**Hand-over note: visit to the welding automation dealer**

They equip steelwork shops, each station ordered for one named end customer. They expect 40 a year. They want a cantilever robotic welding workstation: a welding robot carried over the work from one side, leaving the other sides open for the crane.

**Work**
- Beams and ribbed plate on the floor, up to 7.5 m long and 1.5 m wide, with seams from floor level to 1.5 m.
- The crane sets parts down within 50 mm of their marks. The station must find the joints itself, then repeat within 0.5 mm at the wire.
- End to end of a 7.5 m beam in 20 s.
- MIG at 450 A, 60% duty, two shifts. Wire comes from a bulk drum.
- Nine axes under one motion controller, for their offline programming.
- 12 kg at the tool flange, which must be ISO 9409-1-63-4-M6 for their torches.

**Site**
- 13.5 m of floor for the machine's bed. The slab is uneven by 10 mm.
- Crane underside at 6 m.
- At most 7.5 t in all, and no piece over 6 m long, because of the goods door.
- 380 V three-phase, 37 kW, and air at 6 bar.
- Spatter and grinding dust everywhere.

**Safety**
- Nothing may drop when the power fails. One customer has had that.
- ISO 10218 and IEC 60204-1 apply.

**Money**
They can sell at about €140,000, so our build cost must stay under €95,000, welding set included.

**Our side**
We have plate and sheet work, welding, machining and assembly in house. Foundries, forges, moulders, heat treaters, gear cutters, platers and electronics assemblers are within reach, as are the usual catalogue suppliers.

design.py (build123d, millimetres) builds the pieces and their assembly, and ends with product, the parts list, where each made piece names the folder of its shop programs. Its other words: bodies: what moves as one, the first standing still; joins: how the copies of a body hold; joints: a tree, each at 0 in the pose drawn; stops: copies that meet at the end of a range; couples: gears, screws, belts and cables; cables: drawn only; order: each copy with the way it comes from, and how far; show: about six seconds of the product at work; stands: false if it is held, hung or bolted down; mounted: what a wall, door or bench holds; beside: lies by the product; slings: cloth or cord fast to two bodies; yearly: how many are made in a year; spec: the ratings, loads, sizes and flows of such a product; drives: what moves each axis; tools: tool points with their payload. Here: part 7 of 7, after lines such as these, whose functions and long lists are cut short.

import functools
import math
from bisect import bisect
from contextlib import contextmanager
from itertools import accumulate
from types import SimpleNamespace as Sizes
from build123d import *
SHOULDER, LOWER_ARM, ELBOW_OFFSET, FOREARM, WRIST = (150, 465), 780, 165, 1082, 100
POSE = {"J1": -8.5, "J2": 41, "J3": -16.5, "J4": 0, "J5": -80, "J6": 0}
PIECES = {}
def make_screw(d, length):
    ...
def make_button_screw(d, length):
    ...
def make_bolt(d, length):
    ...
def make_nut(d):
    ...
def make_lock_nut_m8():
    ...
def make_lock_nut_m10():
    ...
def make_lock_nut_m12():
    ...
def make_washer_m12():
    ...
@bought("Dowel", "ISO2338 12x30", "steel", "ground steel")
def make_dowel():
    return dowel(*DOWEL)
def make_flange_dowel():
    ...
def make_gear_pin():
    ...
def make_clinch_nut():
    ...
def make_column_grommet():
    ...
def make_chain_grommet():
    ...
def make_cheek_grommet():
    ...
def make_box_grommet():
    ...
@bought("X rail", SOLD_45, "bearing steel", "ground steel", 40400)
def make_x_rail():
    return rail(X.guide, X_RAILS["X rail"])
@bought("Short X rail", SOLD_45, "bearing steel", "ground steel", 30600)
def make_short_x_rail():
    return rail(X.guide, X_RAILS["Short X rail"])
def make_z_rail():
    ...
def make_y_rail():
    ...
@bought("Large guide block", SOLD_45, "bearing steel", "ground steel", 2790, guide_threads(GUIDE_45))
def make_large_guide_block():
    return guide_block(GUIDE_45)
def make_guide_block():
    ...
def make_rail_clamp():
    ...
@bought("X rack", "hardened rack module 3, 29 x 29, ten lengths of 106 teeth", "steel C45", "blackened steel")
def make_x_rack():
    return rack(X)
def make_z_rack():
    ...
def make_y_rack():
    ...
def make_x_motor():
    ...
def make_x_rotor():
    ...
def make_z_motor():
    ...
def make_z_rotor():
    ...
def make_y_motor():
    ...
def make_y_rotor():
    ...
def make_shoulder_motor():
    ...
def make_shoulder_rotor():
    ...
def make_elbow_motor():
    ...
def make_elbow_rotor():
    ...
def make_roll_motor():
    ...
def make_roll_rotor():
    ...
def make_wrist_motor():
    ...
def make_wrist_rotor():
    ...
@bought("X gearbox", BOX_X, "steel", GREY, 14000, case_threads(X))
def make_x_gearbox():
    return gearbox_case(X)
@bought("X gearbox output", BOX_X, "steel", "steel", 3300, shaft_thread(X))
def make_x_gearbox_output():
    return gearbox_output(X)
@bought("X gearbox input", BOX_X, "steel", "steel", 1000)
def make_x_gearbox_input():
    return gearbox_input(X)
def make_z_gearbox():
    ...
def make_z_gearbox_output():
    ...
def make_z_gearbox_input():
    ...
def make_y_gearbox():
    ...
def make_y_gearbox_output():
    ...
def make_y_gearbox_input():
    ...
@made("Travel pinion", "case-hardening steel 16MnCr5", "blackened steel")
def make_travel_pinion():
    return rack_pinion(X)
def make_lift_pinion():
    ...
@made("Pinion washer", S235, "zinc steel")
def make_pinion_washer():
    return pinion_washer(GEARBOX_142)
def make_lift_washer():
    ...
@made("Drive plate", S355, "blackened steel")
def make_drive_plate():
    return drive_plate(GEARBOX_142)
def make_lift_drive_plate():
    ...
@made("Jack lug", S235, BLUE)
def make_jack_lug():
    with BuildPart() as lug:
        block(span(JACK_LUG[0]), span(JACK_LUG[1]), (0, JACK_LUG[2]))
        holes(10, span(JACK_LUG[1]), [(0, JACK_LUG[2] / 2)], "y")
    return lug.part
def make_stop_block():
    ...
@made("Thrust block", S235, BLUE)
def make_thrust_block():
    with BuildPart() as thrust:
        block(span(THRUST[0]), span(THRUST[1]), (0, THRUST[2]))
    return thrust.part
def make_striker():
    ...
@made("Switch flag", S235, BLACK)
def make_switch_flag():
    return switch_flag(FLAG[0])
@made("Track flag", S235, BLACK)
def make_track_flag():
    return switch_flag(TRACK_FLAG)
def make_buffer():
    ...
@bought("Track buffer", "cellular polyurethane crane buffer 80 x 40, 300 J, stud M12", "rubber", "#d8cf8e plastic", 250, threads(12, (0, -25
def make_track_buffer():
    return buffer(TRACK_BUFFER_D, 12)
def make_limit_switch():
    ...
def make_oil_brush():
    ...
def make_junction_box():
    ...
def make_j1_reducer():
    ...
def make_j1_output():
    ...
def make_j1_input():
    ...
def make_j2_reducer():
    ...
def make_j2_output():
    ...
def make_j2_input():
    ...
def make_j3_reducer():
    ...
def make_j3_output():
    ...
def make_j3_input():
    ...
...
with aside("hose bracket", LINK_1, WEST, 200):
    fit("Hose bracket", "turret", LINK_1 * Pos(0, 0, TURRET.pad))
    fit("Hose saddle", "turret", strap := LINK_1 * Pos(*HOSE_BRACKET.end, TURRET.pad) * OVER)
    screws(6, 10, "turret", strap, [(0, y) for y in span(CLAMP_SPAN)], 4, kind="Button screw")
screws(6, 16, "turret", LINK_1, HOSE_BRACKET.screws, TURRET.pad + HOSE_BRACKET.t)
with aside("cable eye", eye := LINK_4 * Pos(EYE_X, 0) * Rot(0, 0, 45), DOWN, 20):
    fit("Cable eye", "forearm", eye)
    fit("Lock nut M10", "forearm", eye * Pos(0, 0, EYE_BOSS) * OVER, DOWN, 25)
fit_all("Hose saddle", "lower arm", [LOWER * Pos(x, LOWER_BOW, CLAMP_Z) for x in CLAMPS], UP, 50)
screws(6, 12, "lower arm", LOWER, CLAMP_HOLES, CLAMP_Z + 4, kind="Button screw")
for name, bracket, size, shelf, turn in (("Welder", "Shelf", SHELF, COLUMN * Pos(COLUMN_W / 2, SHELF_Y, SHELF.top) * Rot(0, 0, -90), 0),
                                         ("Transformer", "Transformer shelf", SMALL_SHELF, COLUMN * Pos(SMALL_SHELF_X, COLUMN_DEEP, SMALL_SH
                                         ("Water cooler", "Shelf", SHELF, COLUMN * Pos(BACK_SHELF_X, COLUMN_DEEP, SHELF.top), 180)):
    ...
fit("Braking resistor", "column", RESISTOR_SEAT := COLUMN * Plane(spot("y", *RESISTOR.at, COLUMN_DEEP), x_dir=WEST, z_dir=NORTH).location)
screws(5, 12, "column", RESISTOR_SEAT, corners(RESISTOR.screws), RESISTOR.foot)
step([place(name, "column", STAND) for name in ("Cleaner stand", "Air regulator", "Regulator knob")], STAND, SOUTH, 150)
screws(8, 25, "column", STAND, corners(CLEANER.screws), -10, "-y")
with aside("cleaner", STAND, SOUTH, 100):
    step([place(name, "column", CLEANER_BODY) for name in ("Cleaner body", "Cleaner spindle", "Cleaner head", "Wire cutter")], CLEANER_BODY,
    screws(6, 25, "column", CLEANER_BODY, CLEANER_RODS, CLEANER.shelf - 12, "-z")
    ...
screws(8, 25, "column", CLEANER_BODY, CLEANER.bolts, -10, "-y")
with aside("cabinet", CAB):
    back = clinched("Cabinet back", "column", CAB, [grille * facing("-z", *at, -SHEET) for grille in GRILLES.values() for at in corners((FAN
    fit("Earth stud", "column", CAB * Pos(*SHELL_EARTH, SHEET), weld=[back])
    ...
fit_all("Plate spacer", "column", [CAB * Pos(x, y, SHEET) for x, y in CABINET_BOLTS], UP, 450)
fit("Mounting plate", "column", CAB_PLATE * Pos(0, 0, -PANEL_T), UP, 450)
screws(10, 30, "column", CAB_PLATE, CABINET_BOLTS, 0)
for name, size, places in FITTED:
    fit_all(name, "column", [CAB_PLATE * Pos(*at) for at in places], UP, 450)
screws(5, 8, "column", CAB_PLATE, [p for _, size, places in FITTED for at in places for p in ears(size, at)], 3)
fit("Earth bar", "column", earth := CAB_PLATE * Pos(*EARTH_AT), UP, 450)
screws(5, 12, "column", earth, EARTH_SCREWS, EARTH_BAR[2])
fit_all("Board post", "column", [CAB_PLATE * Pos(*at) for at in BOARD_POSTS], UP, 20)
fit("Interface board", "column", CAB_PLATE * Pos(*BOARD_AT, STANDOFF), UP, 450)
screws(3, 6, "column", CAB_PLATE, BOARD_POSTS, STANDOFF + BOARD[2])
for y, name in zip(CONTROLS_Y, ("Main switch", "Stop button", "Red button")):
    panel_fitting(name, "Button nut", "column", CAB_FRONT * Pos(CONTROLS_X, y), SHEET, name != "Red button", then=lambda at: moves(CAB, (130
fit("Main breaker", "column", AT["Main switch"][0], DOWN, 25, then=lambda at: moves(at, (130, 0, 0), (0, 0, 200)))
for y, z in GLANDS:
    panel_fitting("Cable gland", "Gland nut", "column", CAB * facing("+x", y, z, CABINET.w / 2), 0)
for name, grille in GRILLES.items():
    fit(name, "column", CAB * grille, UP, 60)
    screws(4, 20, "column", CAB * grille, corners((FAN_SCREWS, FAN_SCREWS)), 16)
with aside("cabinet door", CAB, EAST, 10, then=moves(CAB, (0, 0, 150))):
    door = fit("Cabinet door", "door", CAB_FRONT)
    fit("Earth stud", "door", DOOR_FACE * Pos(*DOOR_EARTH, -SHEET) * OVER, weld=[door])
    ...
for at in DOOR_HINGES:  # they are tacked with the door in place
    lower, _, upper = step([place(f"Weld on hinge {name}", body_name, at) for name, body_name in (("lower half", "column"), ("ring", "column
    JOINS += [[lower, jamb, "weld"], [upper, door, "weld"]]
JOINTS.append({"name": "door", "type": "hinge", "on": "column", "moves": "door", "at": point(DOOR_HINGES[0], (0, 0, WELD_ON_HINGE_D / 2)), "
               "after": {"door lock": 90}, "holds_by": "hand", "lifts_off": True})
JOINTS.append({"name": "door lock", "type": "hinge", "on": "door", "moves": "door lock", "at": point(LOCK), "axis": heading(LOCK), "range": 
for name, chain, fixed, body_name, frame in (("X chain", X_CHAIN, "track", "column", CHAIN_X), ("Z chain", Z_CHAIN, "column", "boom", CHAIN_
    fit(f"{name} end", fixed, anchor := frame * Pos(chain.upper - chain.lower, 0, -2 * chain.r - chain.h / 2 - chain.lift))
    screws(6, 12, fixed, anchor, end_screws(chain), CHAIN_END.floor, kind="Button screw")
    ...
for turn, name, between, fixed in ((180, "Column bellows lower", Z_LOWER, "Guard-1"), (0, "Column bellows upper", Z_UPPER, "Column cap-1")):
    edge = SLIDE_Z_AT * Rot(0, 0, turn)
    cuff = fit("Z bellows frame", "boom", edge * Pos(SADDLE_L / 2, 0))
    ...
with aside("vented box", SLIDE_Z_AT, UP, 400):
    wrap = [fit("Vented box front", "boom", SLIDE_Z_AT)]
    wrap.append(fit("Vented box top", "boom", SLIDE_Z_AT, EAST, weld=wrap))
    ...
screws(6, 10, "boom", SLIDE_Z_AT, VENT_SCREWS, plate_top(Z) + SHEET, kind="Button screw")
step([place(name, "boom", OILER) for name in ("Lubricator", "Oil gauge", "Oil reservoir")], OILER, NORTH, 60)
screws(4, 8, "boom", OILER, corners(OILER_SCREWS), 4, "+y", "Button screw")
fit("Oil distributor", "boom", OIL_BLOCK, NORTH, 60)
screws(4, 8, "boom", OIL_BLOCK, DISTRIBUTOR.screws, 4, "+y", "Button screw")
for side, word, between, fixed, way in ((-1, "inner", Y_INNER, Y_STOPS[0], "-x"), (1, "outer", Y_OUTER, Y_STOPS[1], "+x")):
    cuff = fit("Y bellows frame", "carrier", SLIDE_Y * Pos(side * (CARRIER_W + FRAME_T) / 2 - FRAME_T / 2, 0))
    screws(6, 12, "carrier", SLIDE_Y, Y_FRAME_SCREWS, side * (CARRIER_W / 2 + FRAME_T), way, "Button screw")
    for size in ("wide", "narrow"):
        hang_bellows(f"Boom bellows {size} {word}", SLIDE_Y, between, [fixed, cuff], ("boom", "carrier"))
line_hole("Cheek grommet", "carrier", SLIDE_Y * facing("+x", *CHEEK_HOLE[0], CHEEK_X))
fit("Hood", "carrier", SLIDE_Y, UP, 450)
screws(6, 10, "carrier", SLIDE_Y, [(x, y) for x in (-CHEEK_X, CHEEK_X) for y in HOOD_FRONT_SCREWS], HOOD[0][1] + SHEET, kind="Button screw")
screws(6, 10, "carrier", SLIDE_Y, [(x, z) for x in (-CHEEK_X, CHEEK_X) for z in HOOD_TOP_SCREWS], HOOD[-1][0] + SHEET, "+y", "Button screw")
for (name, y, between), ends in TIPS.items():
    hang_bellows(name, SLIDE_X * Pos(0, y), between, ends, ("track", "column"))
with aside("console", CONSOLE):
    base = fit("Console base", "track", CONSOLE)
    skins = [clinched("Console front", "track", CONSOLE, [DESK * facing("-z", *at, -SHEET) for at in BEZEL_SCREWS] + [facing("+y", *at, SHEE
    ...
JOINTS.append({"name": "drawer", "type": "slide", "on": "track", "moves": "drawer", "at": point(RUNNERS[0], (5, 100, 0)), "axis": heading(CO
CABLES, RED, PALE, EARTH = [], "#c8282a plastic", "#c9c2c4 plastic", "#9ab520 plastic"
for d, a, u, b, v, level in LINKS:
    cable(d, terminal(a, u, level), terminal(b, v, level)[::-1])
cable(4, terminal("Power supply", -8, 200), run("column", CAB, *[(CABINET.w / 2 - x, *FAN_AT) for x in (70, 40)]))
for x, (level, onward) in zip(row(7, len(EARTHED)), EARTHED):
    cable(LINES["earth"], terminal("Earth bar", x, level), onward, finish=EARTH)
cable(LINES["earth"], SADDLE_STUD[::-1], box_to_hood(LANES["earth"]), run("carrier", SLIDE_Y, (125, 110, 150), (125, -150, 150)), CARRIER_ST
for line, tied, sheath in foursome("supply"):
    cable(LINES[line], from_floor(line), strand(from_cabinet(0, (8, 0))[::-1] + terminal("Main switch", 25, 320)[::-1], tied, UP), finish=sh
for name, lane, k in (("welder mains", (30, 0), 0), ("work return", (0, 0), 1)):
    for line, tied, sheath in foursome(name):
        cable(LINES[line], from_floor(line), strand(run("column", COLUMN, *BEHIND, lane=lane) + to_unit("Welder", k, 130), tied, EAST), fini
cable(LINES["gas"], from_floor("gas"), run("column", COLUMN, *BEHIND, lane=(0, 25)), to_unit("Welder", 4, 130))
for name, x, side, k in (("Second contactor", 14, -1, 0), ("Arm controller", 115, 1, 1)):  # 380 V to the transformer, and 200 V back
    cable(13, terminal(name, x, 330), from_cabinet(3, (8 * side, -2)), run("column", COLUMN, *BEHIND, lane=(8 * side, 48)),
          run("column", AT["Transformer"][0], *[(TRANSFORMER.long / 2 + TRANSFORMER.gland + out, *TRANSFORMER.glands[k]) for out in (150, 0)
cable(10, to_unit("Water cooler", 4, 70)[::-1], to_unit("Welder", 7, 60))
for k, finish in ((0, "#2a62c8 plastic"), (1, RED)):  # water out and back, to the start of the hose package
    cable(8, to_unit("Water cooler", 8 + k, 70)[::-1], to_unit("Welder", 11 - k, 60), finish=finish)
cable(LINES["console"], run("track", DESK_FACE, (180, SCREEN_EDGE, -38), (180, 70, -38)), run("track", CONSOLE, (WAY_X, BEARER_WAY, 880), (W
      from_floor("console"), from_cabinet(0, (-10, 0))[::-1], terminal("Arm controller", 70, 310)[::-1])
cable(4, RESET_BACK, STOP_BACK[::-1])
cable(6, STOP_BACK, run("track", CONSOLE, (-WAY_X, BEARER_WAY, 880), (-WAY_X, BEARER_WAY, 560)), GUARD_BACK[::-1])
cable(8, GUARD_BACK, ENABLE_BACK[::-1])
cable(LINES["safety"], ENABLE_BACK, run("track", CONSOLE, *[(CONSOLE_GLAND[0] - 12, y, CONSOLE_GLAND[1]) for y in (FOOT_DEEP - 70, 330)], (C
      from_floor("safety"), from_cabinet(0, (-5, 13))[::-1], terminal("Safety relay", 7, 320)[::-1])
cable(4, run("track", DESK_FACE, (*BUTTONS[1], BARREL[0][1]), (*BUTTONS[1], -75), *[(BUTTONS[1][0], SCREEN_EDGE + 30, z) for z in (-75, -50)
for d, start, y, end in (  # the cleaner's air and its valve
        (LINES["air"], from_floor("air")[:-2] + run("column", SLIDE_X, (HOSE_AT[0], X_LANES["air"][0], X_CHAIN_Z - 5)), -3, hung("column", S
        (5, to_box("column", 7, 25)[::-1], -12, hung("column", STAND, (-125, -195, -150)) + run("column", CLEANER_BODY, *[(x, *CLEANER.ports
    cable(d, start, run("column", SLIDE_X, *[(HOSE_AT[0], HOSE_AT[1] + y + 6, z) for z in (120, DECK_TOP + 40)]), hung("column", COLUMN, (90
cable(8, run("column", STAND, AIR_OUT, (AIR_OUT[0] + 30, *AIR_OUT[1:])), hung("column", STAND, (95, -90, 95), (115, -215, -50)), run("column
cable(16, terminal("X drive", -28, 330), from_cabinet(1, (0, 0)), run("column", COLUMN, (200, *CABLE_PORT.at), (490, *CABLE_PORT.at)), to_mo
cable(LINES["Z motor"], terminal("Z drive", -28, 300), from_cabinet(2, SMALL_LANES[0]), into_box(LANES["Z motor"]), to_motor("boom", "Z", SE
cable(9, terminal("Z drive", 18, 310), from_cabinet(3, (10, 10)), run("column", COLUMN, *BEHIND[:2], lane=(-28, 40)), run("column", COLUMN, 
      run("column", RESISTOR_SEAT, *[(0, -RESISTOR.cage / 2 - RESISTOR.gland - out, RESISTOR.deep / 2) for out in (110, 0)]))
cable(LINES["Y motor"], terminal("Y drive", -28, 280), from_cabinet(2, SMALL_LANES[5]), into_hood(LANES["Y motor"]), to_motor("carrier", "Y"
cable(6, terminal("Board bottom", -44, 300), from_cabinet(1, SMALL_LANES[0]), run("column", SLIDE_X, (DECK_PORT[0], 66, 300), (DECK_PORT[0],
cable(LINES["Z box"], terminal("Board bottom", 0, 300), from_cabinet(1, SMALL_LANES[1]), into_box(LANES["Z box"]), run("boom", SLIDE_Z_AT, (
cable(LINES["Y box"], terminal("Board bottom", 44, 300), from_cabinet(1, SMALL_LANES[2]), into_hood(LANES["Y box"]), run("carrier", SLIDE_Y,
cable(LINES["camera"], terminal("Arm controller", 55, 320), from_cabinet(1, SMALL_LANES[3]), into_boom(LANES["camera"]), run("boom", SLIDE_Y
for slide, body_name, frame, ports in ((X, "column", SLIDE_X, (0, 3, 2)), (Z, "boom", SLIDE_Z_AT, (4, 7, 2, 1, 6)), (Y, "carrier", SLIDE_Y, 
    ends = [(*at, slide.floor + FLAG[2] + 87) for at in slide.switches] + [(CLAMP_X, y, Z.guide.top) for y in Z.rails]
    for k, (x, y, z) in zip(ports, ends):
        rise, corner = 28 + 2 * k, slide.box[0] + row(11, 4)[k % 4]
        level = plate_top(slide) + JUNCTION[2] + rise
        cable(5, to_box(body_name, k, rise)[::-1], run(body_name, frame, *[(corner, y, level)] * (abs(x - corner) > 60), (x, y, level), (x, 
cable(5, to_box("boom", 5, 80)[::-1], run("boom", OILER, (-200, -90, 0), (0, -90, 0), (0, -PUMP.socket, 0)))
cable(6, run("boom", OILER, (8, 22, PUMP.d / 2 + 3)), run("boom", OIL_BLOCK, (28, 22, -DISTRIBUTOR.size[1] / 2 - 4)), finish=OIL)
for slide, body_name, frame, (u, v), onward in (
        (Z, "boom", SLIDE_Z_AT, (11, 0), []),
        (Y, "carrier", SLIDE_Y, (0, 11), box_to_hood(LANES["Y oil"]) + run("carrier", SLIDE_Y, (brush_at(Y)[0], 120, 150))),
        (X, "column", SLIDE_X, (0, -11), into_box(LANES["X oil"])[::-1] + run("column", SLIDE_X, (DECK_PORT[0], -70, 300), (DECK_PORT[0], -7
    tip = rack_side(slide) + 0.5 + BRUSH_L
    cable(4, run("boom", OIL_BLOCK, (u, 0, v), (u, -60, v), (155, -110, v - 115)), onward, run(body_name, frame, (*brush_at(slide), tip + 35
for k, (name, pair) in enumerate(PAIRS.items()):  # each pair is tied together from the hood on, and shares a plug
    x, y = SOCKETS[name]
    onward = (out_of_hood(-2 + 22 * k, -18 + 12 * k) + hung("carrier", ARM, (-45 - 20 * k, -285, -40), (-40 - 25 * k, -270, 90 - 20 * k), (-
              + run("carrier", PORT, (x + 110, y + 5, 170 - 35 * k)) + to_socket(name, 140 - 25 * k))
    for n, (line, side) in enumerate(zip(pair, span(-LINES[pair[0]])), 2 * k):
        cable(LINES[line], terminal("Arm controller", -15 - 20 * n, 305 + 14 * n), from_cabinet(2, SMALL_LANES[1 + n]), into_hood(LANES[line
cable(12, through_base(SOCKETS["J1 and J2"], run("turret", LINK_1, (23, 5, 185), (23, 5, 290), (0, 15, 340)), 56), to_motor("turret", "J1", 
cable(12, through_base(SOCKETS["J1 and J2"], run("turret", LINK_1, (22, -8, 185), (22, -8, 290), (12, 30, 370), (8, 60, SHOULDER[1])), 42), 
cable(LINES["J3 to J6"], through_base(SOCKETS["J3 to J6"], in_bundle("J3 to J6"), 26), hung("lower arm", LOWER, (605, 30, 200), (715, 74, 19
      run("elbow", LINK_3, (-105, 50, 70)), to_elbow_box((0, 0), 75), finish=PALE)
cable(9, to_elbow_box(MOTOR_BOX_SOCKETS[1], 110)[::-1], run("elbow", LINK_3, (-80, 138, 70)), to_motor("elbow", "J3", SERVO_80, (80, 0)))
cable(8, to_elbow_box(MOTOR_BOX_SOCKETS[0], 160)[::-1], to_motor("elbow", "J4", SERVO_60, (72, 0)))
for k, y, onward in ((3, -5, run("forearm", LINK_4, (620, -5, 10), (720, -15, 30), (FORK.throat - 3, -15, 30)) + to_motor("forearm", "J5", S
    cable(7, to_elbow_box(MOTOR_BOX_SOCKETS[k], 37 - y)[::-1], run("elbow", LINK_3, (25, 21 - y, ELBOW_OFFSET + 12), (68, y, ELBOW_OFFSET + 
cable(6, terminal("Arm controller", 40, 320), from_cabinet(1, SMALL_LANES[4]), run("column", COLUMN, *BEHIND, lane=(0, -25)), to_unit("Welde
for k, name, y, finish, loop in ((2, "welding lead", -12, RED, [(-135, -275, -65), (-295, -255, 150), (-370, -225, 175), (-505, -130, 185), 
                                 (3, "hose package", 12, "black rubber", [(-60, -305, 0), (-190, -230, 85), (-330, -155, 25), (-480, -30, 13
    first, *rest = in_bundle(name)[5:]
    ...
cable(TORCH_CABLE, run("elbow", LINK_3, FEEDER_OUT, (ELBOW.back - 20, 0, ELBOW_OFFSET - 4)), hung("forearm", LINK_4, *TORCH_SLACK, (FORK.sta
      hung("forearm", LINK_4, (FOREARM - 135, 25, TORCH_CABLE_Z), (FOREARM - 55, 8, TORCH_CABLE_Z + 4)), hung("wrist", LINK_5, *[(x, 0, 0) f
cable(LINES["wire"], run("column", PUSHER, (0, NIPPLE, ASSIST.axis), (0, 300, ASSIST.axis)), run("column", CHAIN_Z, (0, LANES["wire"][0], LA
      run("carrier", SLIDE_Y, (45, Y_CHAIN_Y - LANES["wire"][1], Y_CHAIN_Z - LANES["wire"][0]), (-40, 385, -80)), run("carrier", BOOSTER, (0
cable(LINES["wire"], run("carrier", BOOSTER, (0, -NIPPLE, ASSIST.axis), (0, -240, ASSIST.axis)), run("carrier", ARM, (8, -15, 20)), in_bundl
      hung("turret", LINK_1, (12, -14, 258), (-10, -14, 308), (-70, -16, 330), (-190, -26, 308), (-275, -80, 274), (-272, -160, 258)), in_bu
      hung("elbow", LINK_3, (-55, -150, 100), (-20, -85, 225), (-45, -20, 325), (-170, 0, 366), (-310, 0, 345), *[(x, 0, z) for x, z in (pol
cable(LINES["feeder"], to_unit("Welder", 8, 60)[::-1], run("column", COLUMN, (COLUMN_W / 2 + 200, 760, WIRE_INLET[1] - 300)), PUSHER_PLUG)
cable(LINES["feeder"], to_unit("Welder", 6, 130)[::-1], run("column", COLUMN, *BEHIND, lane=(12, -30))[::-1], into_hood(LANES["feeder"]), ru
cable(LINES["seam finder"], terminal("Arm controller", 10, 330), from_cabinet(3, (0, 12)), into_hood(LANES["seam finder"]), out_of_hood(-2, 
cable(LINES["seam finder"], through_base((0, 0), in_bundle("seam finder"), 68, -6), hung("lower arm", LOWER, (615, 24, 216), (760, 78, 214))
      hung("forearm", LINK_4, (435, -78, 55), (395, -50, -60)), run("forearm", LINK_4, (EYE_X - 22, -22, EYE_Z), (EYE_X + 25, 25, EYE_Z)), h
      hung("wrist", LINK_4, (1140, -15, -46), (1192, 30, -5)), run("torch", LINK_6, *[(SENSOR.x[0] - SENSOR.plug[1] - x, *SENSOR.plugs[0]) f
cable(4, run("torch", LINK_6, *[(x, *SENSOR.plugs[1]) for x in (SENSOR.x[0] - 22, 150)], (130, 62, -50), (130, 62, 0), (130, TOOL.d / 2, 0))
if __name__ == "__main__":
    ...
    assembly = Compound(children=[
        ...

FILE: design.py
        *[at * make_bolt(12, 25) for at in AT["Bolt M12x25"]],  # Bolt M12x25
        AT["X motor"][0] * make_x_motor(),  # X motor-1
        AT["X rotor"][0] * make_x_rotor(),  # X rotor-1
        *[at * make_screw(12, 35) for at in AT["Screw M12x35"]],  # Screw M12x35
        *[at * make_bolt(10, 40) for at in AT["Bolt M10x40"]],  # Bolt M10x40

        *[at * make_lock_nut_m10() for at in AT["Lock nut M10"]],  # Lock nut M10
        *[at * make_washer_m12() for at in AT["Washer M12"]],  # Washer M12
        *[at * make_screw(12, 40) for at in AT["Screw M12x40"]],  # Screw M12x40
        *[at * make_limit_switch() for at in AT["Limit switch"]],  # Limit switch
        *[at * make_lock_nut_m12() for at in AT["Lock nut M12"]],  # Lock nut M12
        *[at * make_oil_brush() for at in AT["Oil brush"]],  # Oil brush
        *[at * make_lock_nut_m8() for at in AT["Lock nut M8"]],  # Lock nut M8
        *[at * make_junction_box() for at in AT["Junction box"]],  # Junction box
        *[at * make_screw(4, 25) for at in AT["Screw M4x25"]],  # Screw M4x25
        *[at * make_extension_top() for at in AT["Extension top"]],  # Extension top
        *[at * make_extension_side() for at in AT["Extension side"]],  # Extension side
        *[at * make_extension_root() for at in AT["Extension root"]],  # Extension root
        *[at * make_extension_tip() for at in AT["Extension tip"]],  # Extension tip
        *[at * make_bolt(16, 35) for at in AT["Bolt M16x35"]],  # Bolt M16x35
        *[at * make_x_bellows_frame() for at in AT["X bellows frame"]],  # X bellows frame
        *[at * make_button_screw(6, 12) for at in AT["Button screw M6x12"]],  # Button screw M6x12
        *[at * make_edge_cover() for at in AT["Edge cover"]],  # Edge cover
        *[at * make_button_screw(6, 10) for at in AT["Button screw M6x10"]],  # Button screw M6x10
        AT["Drum boss"][0] * make_drum_boss(),  # Drum boss-1
        AT["Drum plate"][0] * make_drum_plate(),  # Drum plate-1
        *[at * make_screw(10, 50) for at in AT["Screw M10x50"]],  # Screw M10x50
        AT["Column front"][0] * make_column_front(),  # Column front-1
        AT["Column left side"][0] * make_column_left_side(),  # Column left side-1
        *[at * make_lower_diaphragm() for at in AT["Lower diaphragm"]],  # Lower diaphragm
        *[at * make_upper_diaphragm() for at in AT["Upper diaphragm"]],  # Upper diaphragm
        AT["Column right side"][0] * make_column_right_side(),  # Column right side-1
        AT["Column back"][0] * make_column_back(),  # Column back-1
        AT["Column flange"][0] * make_column_flange(),  # Column flange-1
        AT["Column cap"][0] * make_column_cap(),  # Column cap-1
        *[at * make_cabinet_bar() for at in AT["Cabinet bar"]],  # Cabinet bar
        *[at * make_earth_stud() for at in AT["Earth stud"]],  # Earth stud
        *[at * make_z_rail_pad() for at in AT["Z rail pad"]],  # Z rail pad
        AT["Z rack pad"][0] * make_z_rack_pad(),  # Z rack pad-1
        *[at * make_stop_block() for at in AT["Stop block"]],  # Stop block
        *[at * make_z_rail() for at in AT["Z rail"]],  # Z rail
        *[at * make_screw(8, 30) for at in AT["Screw M8x30"]],  # Screw M8x30
        AT["Z rack"][0] * make_z_rack(),  # Z rack-1
        *[at * make_buffer() for at in AT["Buffer"]],  # Buffer
        *[at * make_screw(20, 50) for at in AT["Screw M20x50"]],  # Screw M20x50
        *[at * make_column_grommet() for at in AT["Column grommet"]],  # Column grommet
        *[at * make_chain_grommet() for at in AT["Chain grommet"]],  # Chain grommet
        *[at * make_assist_feeder() for at in AT["Assist feeder"]],  # Assist feeder
        *[at * make_screw(6, 16) for at in AT["Screw M6x16"]],  # Screw M6x16
        *[at * make_cover_guide() for at in AT["Cover guide"]],  # Cover guide
        AT["Z chain tray"][0] * make_z_chain_tray(),  # Z chain tray-1
        AT["Guard"][0] * make_guard(),  # Guard-1
        *[at * make_guard_end() for at in AT["Guard end"]],  # Guard end
        *[at * make_guide_block() for at in AT["Guide block"]],  # Guide block
        *[at * make_rail_clamp() for at in AT["Rail clamp"]],  # Rail clamp
        AT["Saddle"][0] * make_saddle(),  # Saddle-1
        *[at * make_striker() for at in AT["Striker"]],  # Striker
        AT["Boom ledge"][0] * make_boom_ledge(),  # Boom ledge-1
        *[at * make_screw(10, 40) for at in AT["Screw M10x40"]],  # Screw M10x40
        AT["Lift drive plate"][0] * make_lift_drive_plate(),  # Lift drive plate-1
        AT["Z gearbox"][0] * make_z_gearbox(),  # Z gearbox-1
        AT["Z gearbox output"][0] * make_z_gearbox_output(),  # Z gearbox output-1
        AT["Z gearbox input"][0] * make_z_gearbox_input(),  # Z gearbox input-1
        AT["Lift pinion"][0] * make_lift_pinion(),  # Lift pinion-1
        AT["Lift washer"][0] * make_lift_washer(),  # Lift washer-1
        AT["Z motor"][0] * make_z_motor(),  # Z motor-1
        AT["Z rotor"][0] * make_z_rotor(),  # Z rotor-1
        *[at * make_screw(12, 50) for at in AT["Screw M12x50"]],  # Screw M12x50
        AT["Boom face"][0] * make_boom_face(),  # Boom face-1
        AT["Boom bottom"][0] * make_boom_bottom(),  # Boom bottom-1
        *[at * make_boom_diaphragm() for at in AT["Boom diaphragm"]],  # Boom diaphragm
        AT["Boom top"][0] * make_boom_top(),  # Boom top-1
        AT["Boom back"][0] * make_boom_back(),  # Boom back-1
        AT["Boom flange"][0] * make_boom_flange(),  # Boom flange-1
        AT["Boom cap"][0] * make_boom_cap(),  # Boom cap-1
        AT["Z chain bracket"][0] * make_z_chain_bracket(),  # Z chain bracket-1
        AT["Bellows stop"][0] * make_bellows_stop(),  # Bellows stop-1
        *[at * make_y_rail_pad() for at in AT["Y rail pad"]],  # Y rail pad
        AT["Y rack pad"][0] * make_y_rack_pad(),  # Y rack pad-1
        *[at * make_y_rail() for at in AT["Y rail"]],  # Y rail
        AT["Y rack"][0] * make_y_rack(),  # Y rack-1
        *[at * make_screw(20, 60) for at in AT["Screw M20x60"]],  # Screw M20x60
        AT["Y chain tray"][0] * make_y_chain_tray(),  # Y chain tray-1
        AT["Scan camera"][0] * make_scan_camera(),  # Scan camera-1
        AT["Bellows end plate"][0] * make_bellows_end_plate(),  # Bellows end plate-1
        AT["Y plate"][0] * make_y_plate(),  # Y plate-1
        AT["Arm plate"][0] * make_arm_plate(),  # Arm plate-1
        *[at * make_y_cheek() for at in AT["Y cheek"]],  # Y cheek
        AT["Chain mast"][0] * make_chain_mast(),  # Chain mast-1
        AT["Chain arm"][0] * make_chain_arm(),  # Chain arm-1
        *[at * make_screw(10, 25) for at in AT["Screw M10x25"]],  # Screw M10x25
        AT["Y gearbox"][0] * make_y_gearbox(),  # Y gearbox-1
        AT["Y gearbox output"][0] * make_y_gearbox_output(),  # Y gearbox output-1
        AT["Y gearbox input"][0] * make_y_gearbox_input(),  # Y gearbox input-1
        AT["Y motor"][0] * make_y_motor(),  # Y motor-1
        AT["Y rotor"][0] * make_y_rotor(),  # Y rotor-1
        AT["Split box"][0] * make_split_box(),  # Split box-1
        AT["Chain shield"][0] * make_chain_shield(),  # Chain shield-1
        AT["Arm base"][0] * make_arm_base(),  # Arm base-1
        AT["Swing seal"][0] * make_swing_seal(),  # Swing seal-1
        AT["Turret"][0] * make_turret(),  # Turret-1
        AT["Swing tube"][0] * make_swing_tube(),  # Swing tube-1
        *[at * make_screw(16, 30) for at in AT["Screw M16x30"]],  # Screw M16x30
        *[at * make_button_screw(8, 10) for at in AT["Button screw M8x10"]],  # Button screw M8x10
        AT["J1 reducer"][0] * make_j1_reducer(),  # J1 reducer-1
        AT["J1 output"][0] * make_j1_output(),  # J1 output-1
        AT["J1 input"][0] * make_j1_input(),  # J1 input-1
        AT["Swing wheel"][0] * make_swing_wheel(),  # Swing wheel-1
        *[at * make_screw(5, 16) for at in AT["Screw M5x16"]],  # Screw M5x16
        *[at * make_shoulder_motor() for at in AT["Shoulder motor"]],  # Shoulder motor
        *[at * make_shoulder_rotor() for at in AT["Shoulder rotor"]],  # Shoulder rotor
        AT["Swing pinion"][0] * make_swing_pinion(),  # Swing pinion-1
        *[at * make_set_screw() for at in AT["Set screw"]],  # Set screw
        *[at * make_screw(8, 25) for at in AT["Screw M8x25"]],  # Screw M8x25
        AT["Connector plate"][0] * make_connector_plate(),  # Connector plate-1
        *[at * make_signal_socket() for at in AT["Signal socket"]],  # Signal socket
        *[at * make_signal_nut() for at in AT["Signal nut"]],  # Signal nut
        AT["Shoulder socket"][0] * make_shoulder_socket(),  # Shoulder socket-1
        *[at * make_socket_nut() for at in AT["Socket nut"]],  # Socket nut
        AT["Arm socket"][0] * make_arm_socket(),  # Arm socket-1
        *[at * make_screw(5, 12) for at in AT["Screw M5x12"]],  # Screw M5x12
        AT["J2 reducer"][0] * make_j2_reducer(),  # J2 reducer-1
        AT["J2 output"][0] * make_j2_output(),  # J2 output-1
        AT["J2 input"][0] * make_j2_input(),  # J2 input-1
        *[at * make_screw(8, 35) for at in AT["Screw M8x35"]],  # Screw M8x35
        AT["Lower arm"][0] * make_lower_arm(),  # Lower arm-1
        AT["Shoulder cover"][0] * make_shoulder_cover(),  # Shoulder cover-1
        *[at * make_button_screw(4, 10) for at in AT["Button screw M4x10"]],  # Button screw M4x10
        AT["Elbow casing"][0] * make_elbow_casing(),  # Elbow casing-1
        AT["Roll tube"][0] * make_roll_tube(),  # Roll tube-1
        *[at * make_screw(12, 20) for at in AT["Screw M12x20"]],  # Screw M12x20
        AT["J3 reducer"][0] * make_j3_reducer(),  # J3 reducer-1
        AT["J3 output"][0] * make_j3_output(),  # J3 output-1
        AT["J3 input"][0] * make_j3_input(),  # J3 input-1
        *[at * make_screw(6, 30) for at in AT["Screw M6x30"]],  # Screw M6x30
        AT["Elbow motor"][0] * make_elbow_motor(),  # Elbow motor-1
        AT["Elbow rotor"][0] * make_elbow_rotor(),  # Elbow rotor-1
        *[at * make_screw(6, 20) for at in AT["Screw M6x20"]],  # Screw M6x20
        AT["J4 reducer"][0] * make_j4_reducer(),  # J4 reducer-1
        AT["J4 output"][0] * make_j4_output(),  # J4 output-1
        AT["J4 input"][0] * make_j4_input(),  # J4 input-1
        AT["Roll wheel"][0] * make_roll_wheel(),  # Roll wheel-1
        *[at * make_screw(4, 10) for at in AT["Screw M4x10"]],  # Screw M4x10
        *[at * make_screw(5, 20) for at in AT["Screw M5x20"]],  # Screw M5x20
        AT["Roll motor"][0] * make_roll_motor(),  # Roll motor-1
        AT["Roll rotor"][0] * make_roll_rotor(),  # Roll rotor-1
        AT["Roll pinion"][0] * make_roll_pinion(),  # Roll pinion-1
        AT["Elbow cover"][0] * make_elbow_cover(),  # Elbow cover-1
        AT["Elbow cap"][0] * make_elbow_cap(),  # Elbow cap-1
        AT["Forearm hub"][0] * make_forearm_hub(),  # Forearm hub-1
        AT["Roll seal"][0] * make_roll_seal(),  # Roll seal-1
        AT["Forearm"][0] * make_forearm(),  # Forearm-1
        AT["Wrist"][0] * make_wrist(),  # Wrist-1
        AT["J5 reducer"][0] * make_j5_reducer(),  # J5 reducer-1
        AT["J5 output"][0] * make_j5_output(),  # J5 output-1
        AT["J5 input"][0] * make_j5_input(),  # J5 input-1
        *[at * make_screw(3, 14) for at in AT["Screw M3x14"]],  # Screw M3x14
        *[at * make_screw(4, 16) for at in AT["Screw M4x16"]],  # Screw M4x16
        AT["Sealing cap"][0] * make_sealing_cap(),  # Sealing cap-1
        AT["Twist seal"][0] * make_twist_seal(),  # Twist seal-1
        AT["Bevel pinion"][0] * make_bevel_pinion(),  # Bevel pinion-1
        AT["Wrist bearing outer"][0] * make_wrist_bearing_outer(),  # Wrist bearing outer-1
        AT["Wrist bearing inner"][0] * make_wrist_bearing_inner(),  # Wrist bearing inner-1
        AT["J6 reducer"][0] * make_j6_reducer(),  # J6 reducer-1
        AT["J6 output"][0] * make_j6_output(),  # J6 output-1
        AT["J6 input"][0] * make_j6_input(),  # J6 input-1
        AT["Tool flange"][0] * make_tool_flange(),  # Tool flange-1
        AT["Flange dowel"][0] * make_flange_dowel(),  # Flange dowel-1
        AT["Front bearing outer"][0] * make_front_bearing_outer(),  # Front bearing outer-1
        AT["Front bearing inner"][0] * make_front_bearing_inner(),  # Front bearing inner-1
        AT["Wrist nose"][0] * make_wrist_nose(),  # Wrist nose-1
        AT["Rear bearing outer"][0] * make_rear_bearing_outer(),  # Rear bearing outer-1
        AT["Rear bearing inner"][0] * make_rear_bearing_inner(),  # Rear bearing inner-1
        AT["Bevel wheel"][0] * make_bevel_wheel(),  # Bevel wheel-1
        *[at * make_gear_pin() for at in AT["Gear pin"]],  # Gear pin
        *[at * make_wrist_motor() for at in AT["Wrist motor"]],  # Wrist motor
        *[at * make_wrist_rotor() for at in AT["Wrist rotor"]],  # Wrist rotor
        *[at * make_motor_plate() for at in AT["Motor plate"]],  # Motor plate
        *[at * make_button_screw(4, 8) for at in AT["Button screw M4x8"]],  # Button screw M4x8
        *[at * make_pulley() for at in AT["Pulley"]],  # Pulley
        *[at * make_screw(4, 12) for at in AT["Screw M4x12"]],  # Screw M4x12
        AT["Bend belt"][0] * make_bend_belt(),  # Bend belt-1
        *[at * make_belt_cover() for at in AT["Belt cover"]],  # Belt cover
        AT["Twist belt"][0] * make_twist_belt(),  # Twist belt-1
        *[at * make_screw(6, 25) for at in AT["Screw M6x25"]],  # Screw M6x25
        *[at * make_screw(16, 45) for at in AT["Screw M16x45"]],  # Screw M16x45
        AT["Collision sensor"][0] * make_collision_sensor(),  # Collision sensor-1
        AT["Torch body"][0] * make_torch_body(),  # Torch body-1
        AT["Torch nut"][0] * make_torch_nut(),  # Torch nut-1
        AT["Torch neck"][0] * make_torch_neck(),  # Torch neck-1
        AT["Gas nozzle"][0] * make_gas_nozzle(),  # Gas nozzle-1
        AT["Seam sensor"][0] * make_seam_sensor(),  # Seam sensor-1
        AT["Spatter shield"][0] * make_spatter_shield(),  # Spatter shield-1
        AT["Sensor bracket"][0] * make_sensor_bracket(),  # Sensor bracket-1
        AT["Feeder bracket"][0] * make_feeder_bracket(),  # Feeder bracket-1
        AT["Motor junction box"][0] * make_motor_junction_box(),  # Motor junction box-1
        *[at * make_screw(4, 35) for at in AT["Screw M4x35"]],  # Screw M4x35
        AT["Wire feeder"][0] * make_wire_feeder(),  # Wire feeder-1
        *[at * make_screw(8, 20) for at in AT["Screw M8x20"]],  # Screw M8x20
        AT["Hose bracket"][0] * make_hose_bracket(),  # Hose bracket-1
        *[at * make_hose_saddle() for at in AT["Hose saddle"]],  # Hose saddle
        AT["Cable eye"][0] * make_cable_eye(),  # Cable eye-1
        *[at * make_shelf() for at in AT["Shelf"]],  # Shelf
        *[at * make_bolt(10, 20) for at in AT["Bolt M10x20"]],  # Bolt M10x20
        AT["Welder"][0] * make_welder(),  # Welder-1
        AT["Transformer shelf"][0] * make_transformer_shelf(),  # Transformer shelf-1
        AT["Transformer"][0] * make_transformer(),  # Transformer-1
        AT["Water cooler"][0] * make_water_cooler(),  # Water cooler-1
        AT["Braking resistor"][0] * make_braking_resistor(),  # Braking resistor-1
        AT["Cleaner stand"][0] * make_cleaner_stand(),  # Cleaner stand-1
        AT["Air regulator"][0] * make_air_regulator(),  # Air regulator-1
        AT["Regulator knob"][0] * make_regulator_knob(),  # Regulator knob-1
        AT["Cleaner body"][0] * make_cleaner_body(),  # Cleaner body-1
        AT["Cleaner spindle"][0] * make_cleaner_spindle(),  # Cleaner spindle-1
        AT["Cleaner head"][0] * make_cleaner_head(),  # Cleaner head-1
        AT["Wire cutter"][0] * make_wire_cutter(),  # Wire cutter-1
        AT["Cleaner tray"][0] * make_cleaner_tray(),  # Cleaner tray-1
        AT["Cabinet back"][0] * make_cabinet_back(),  # Cabinet back-1
        *[at * make_clinch_nut() for at in AT["Clinch nut"]],  # Clinch nut
        AT["Cabinet floor"][0] * make_cabinet_floor(),  # Cabinet floor-1
        AT["Cabinet lid"][0] * make_cabinet_lid(),  # Cabinet lid-1
        *[at * make_lifting_eye() for at in AT["Lifting eye"]],  # Lifting eye
        *[at * make_nut(8) for at in AT["Nut M8"]],  # Nut M8
        AT["Cabinet front"][0] * make_cabinet_front(),  # Cabinet front-1
        *[at * make_plate_spacer() for at in AT["Plate spacer"]],  # Plate spacer
        AT["Mounting plate"][0] * make_mounting_plate(),  # Mounting plate-1
        *[at * make_screw(10, 30) for at in AT["Screw M10x30"]],  # Screw M10x30
        *[at * make_servo_drive() for at in AT["Servo drive"]],  # Servo drive
        AT["Arm controller"][0] * make_arm_controller(),  # Arm controller-1
        AT["Power supply"][0] * make_power_supply(),  # Power supply-1
        AT["Safety relay"][0] * make_safety_relay(),  # Safety relay-1
        *[at * make_contactor() for at in AT["Contactor"]],  # Contactor
        *[at * make_screw(5, 8) for at in AT["Screw M5x8"]],  # Screw M5x8
        AT["Earth bar"][0] * make_earth_bar(),  # Earth bar-1
        *[at * make_board_post() for at in AT["Board post"]],  # Board post
        AT["Interface board"][0] * make_interface_board(),  # Interface board-1

        *[at * make_screw(3, 6) for at in AT["Screw M3x6"]],  # Screw M3x6
        *[at * make_stop_collar() for at in AT["Stop collar"]],  # Stop collar
        AT["Main switch"][0] * make_main_switch(),  # Main switch-1
        *[at * make_button_nut() for at in AT["Button nut"]],  # Button nut
        *[at * make_stop_button() for at in AT["Stop button"]],  # Stop button
        AT["Red button"][0] * make_red_button(),  # Red button-1
        AT["Main breaker"][0] * make_main_breaker(),  # Main breaker-1
        *[at * make_cable_gland() for at in AT["Cable gland"]],  # Cable gland
        *[at * make_gland_nut() for at in AT["Gland nut"]],  # Gland nut
        AT["Filter fan"][0] * make_filter_fan(),  # Filter fan-1
        *[at * make_screw(4, 20) for at in AT["Screw M4x20"]],  # Screw M4x20
        AT["Outlet filter"][0] * make_outlet_filter(),  # Outlet filter-1
        AT["Cabinet door"][0] * make_cabinet_door(),  # Cabinet door-1
        AT["Door seal"][0] * make_door_seal(),  # Door seal-1
        AT["Door grip"][0] * make_door_grip(),  # Door grip-1
        AT["Door hook"][0] * make_door_hook(),  # Door hook-1
        AT["Cam lock barrel"][0] * make_cam_lock_barrel(),  # Cam lock barrel-1
        AT["Cam lock nut"][0] * make_cam_lock_nut(),  # Cam lock nut-1
        AT["Cam lock plug"][0] * make_cam_lock_plug(),  # Cam lock plug-1
        *[at * make_weld_on_hinge_lower_half() for at in AT["Weld on hinge lower half"]],  # Weld on hinge lower half
        *[at * make_weld_on_hinge_ring() for at in AT["Weld on hinge ring"]],  # Weld on hinge ring
        *[at * make_weld_on_hinge_upper_half() for at in AT["Weld on hinge upper half"]],  # Weld on hinge upper half
        AT["X chain end"][0] * make_x_chain_end(),  # X chain end-1
        *[at * make_nut(6) for at in AT["Nut M6"]],  # Nut M6
        AT["X chain"][0] * make_x_chain(),  # X chain-1
        AT["Z chain end"][0] * make_z_chain_end(),  # Z chain end-1
        AT["Z chain"][0] * make_z_chain(),  # Z chain-1
        AT["Y chain end"][0] * make_y_chain_end(),  # Y chain end-1
        AT["Y chain"][0] * make_y_chain(),  # Y chain-1
        *[at * make_z_bellows_frame() for at in AT["Z bellows frame"]],  # Z bellows frame
        *[at * make_saddle_skirt() for at in AT["Saddle skirt"]],  # Saddle skirt
        AT["Vented box front"][0] * make_vented_box_front(),  # Vented box front-1
        AT["Vented box top"][0] * make_vented_box_top(),  # Vented box top-1
        AT["Vented box left"][0] * make_vented_box_left(),  # Vented box left-1
        AT["Vented box right"][0] * make_vented_box_right(),  # Vented box right-1
        AT["Box grommet"][0] * make_box_grommet(),  # Box grommet-1
        AT["Lubricator"][0] * make_lubricator(),  # Lubricator-1
        AT["Oil gauge"][0] * make_oil_gauge(),  # Oil gauge-1
        AT["Oil reservoir"][0] * make_oil_reservoir(),  # Oil reservoir-1
        AT["Oil distributor"][0] * make_oil_distributor(),  # Oil distributor-1
        *[at * make_y_bellows_frame() for at in AT["Y bellows frame"]],  # Y bellows frame
        AT["Cheek grommet"][0] * make_cheek_grommet(),  # Cheek grommet-1
        AT["Hood"][0] * make_hood(),  # Hood-1
        AT["Console base"][0] * make_console_base(),  # Console base-1
        AT["Console front"][0] * make_console_front(),  # Console front-1
        AT["Console lower back"][0] * make_console_lower_back(),  # Console lower back-1
        AT["Console upper back"][0] * make_console_upper_back(),  # Console upper back-1
        *[at * make_console_side() for at in AT["Console side"]],  # Console side
        *[at * make_slide_bearer() for at in AT["Slide bearer"]],  # Slide bearer
        *[at * make_slide_channel() for at in AT["Slide channel"]],  # Slide channel
        AT["Bezel"][0] * make_bezel(),  # Bezel-1
        AT["Chin panel"][0] * make_chin_panel(),  # Chin panel-1
        *[at * make_green_button() for at in AT["Green button"]],  # Green button
        AT["Console hatch"][0] * make_console_hatch(),  # Console hatch-1
        AT["Panel computer"][0] * make_panel_computer(),  # Panel computer-1
        AT["Touch glass"][0] * make_touch_glass(),  # Touch glass-1
        AT["Drawer tray"][0] * make_drawer_tray(),  # Drawer tray-1
        AT["Drawer front"][0] * make_drawer_front(),  # Drawer front-1
        *[at * make_slide_runner() for at in AT["Slide runner"]],  # Slide runner
    ])

product = {
    "name": "Nine-axis cantilever welding workstation",
    "yearly": 40,
    "pieces": PIECES,
    "bodies": BODIES,
    "joins": JOINS,
    "joints": JOINTS,
    "stops": STOPS,
    "couples": COUPLES,
    "slings": SLINGS,
    "drives": DRIVES,
    "tools": [{"on": "Tool flange-1", "at": point(LINK_6, (WRIST, 0, 0)), "payload_kg": 12}],
    "cables": CABLES,
    "order": STEPS[0],
    "show": [
        {"move": {"X": -300, "Y": 250, "Z": 150, "J1": -6, "J2": -53, "J3": 15, "J4": 20, "J5": 55, "J6": 23}, "seconds": 1.5},
        {"move": {"Z": 0}, "seconds": 0.4},
        {"move": {"X": 900}, "seconds": 1.8, "steady": True},
        {"move": {"Y": -150}, "seconds": 0.8, "steady": True},
        {"move": {"J1": -29, "J2": -52, "J3": 8, "J4": -45, "J5": 54, "J6": -30}, "seconds": 0.7},
        {"move": {"Z": 950}, "seconds": 1.4, "steady": True},
        {"move": {axis: 0 for axis in ("X", "Y", "Z", *POSE)}, "seconds": 1.4},
    ],
    "stands": False,
    "mounted": [*[f"Foot plate-{k + 1}" for k in range(len(AT["Foot plate"]))], "Console base-1"],  # each foot by two M10 anchors in the hall's floor, the console by four
    "beside": ["Console base-1"],  # it stands apart, tied to the station only by its cables
    "spec": {"grams": 6400000, "volts": 380, "watts": 37000},
}
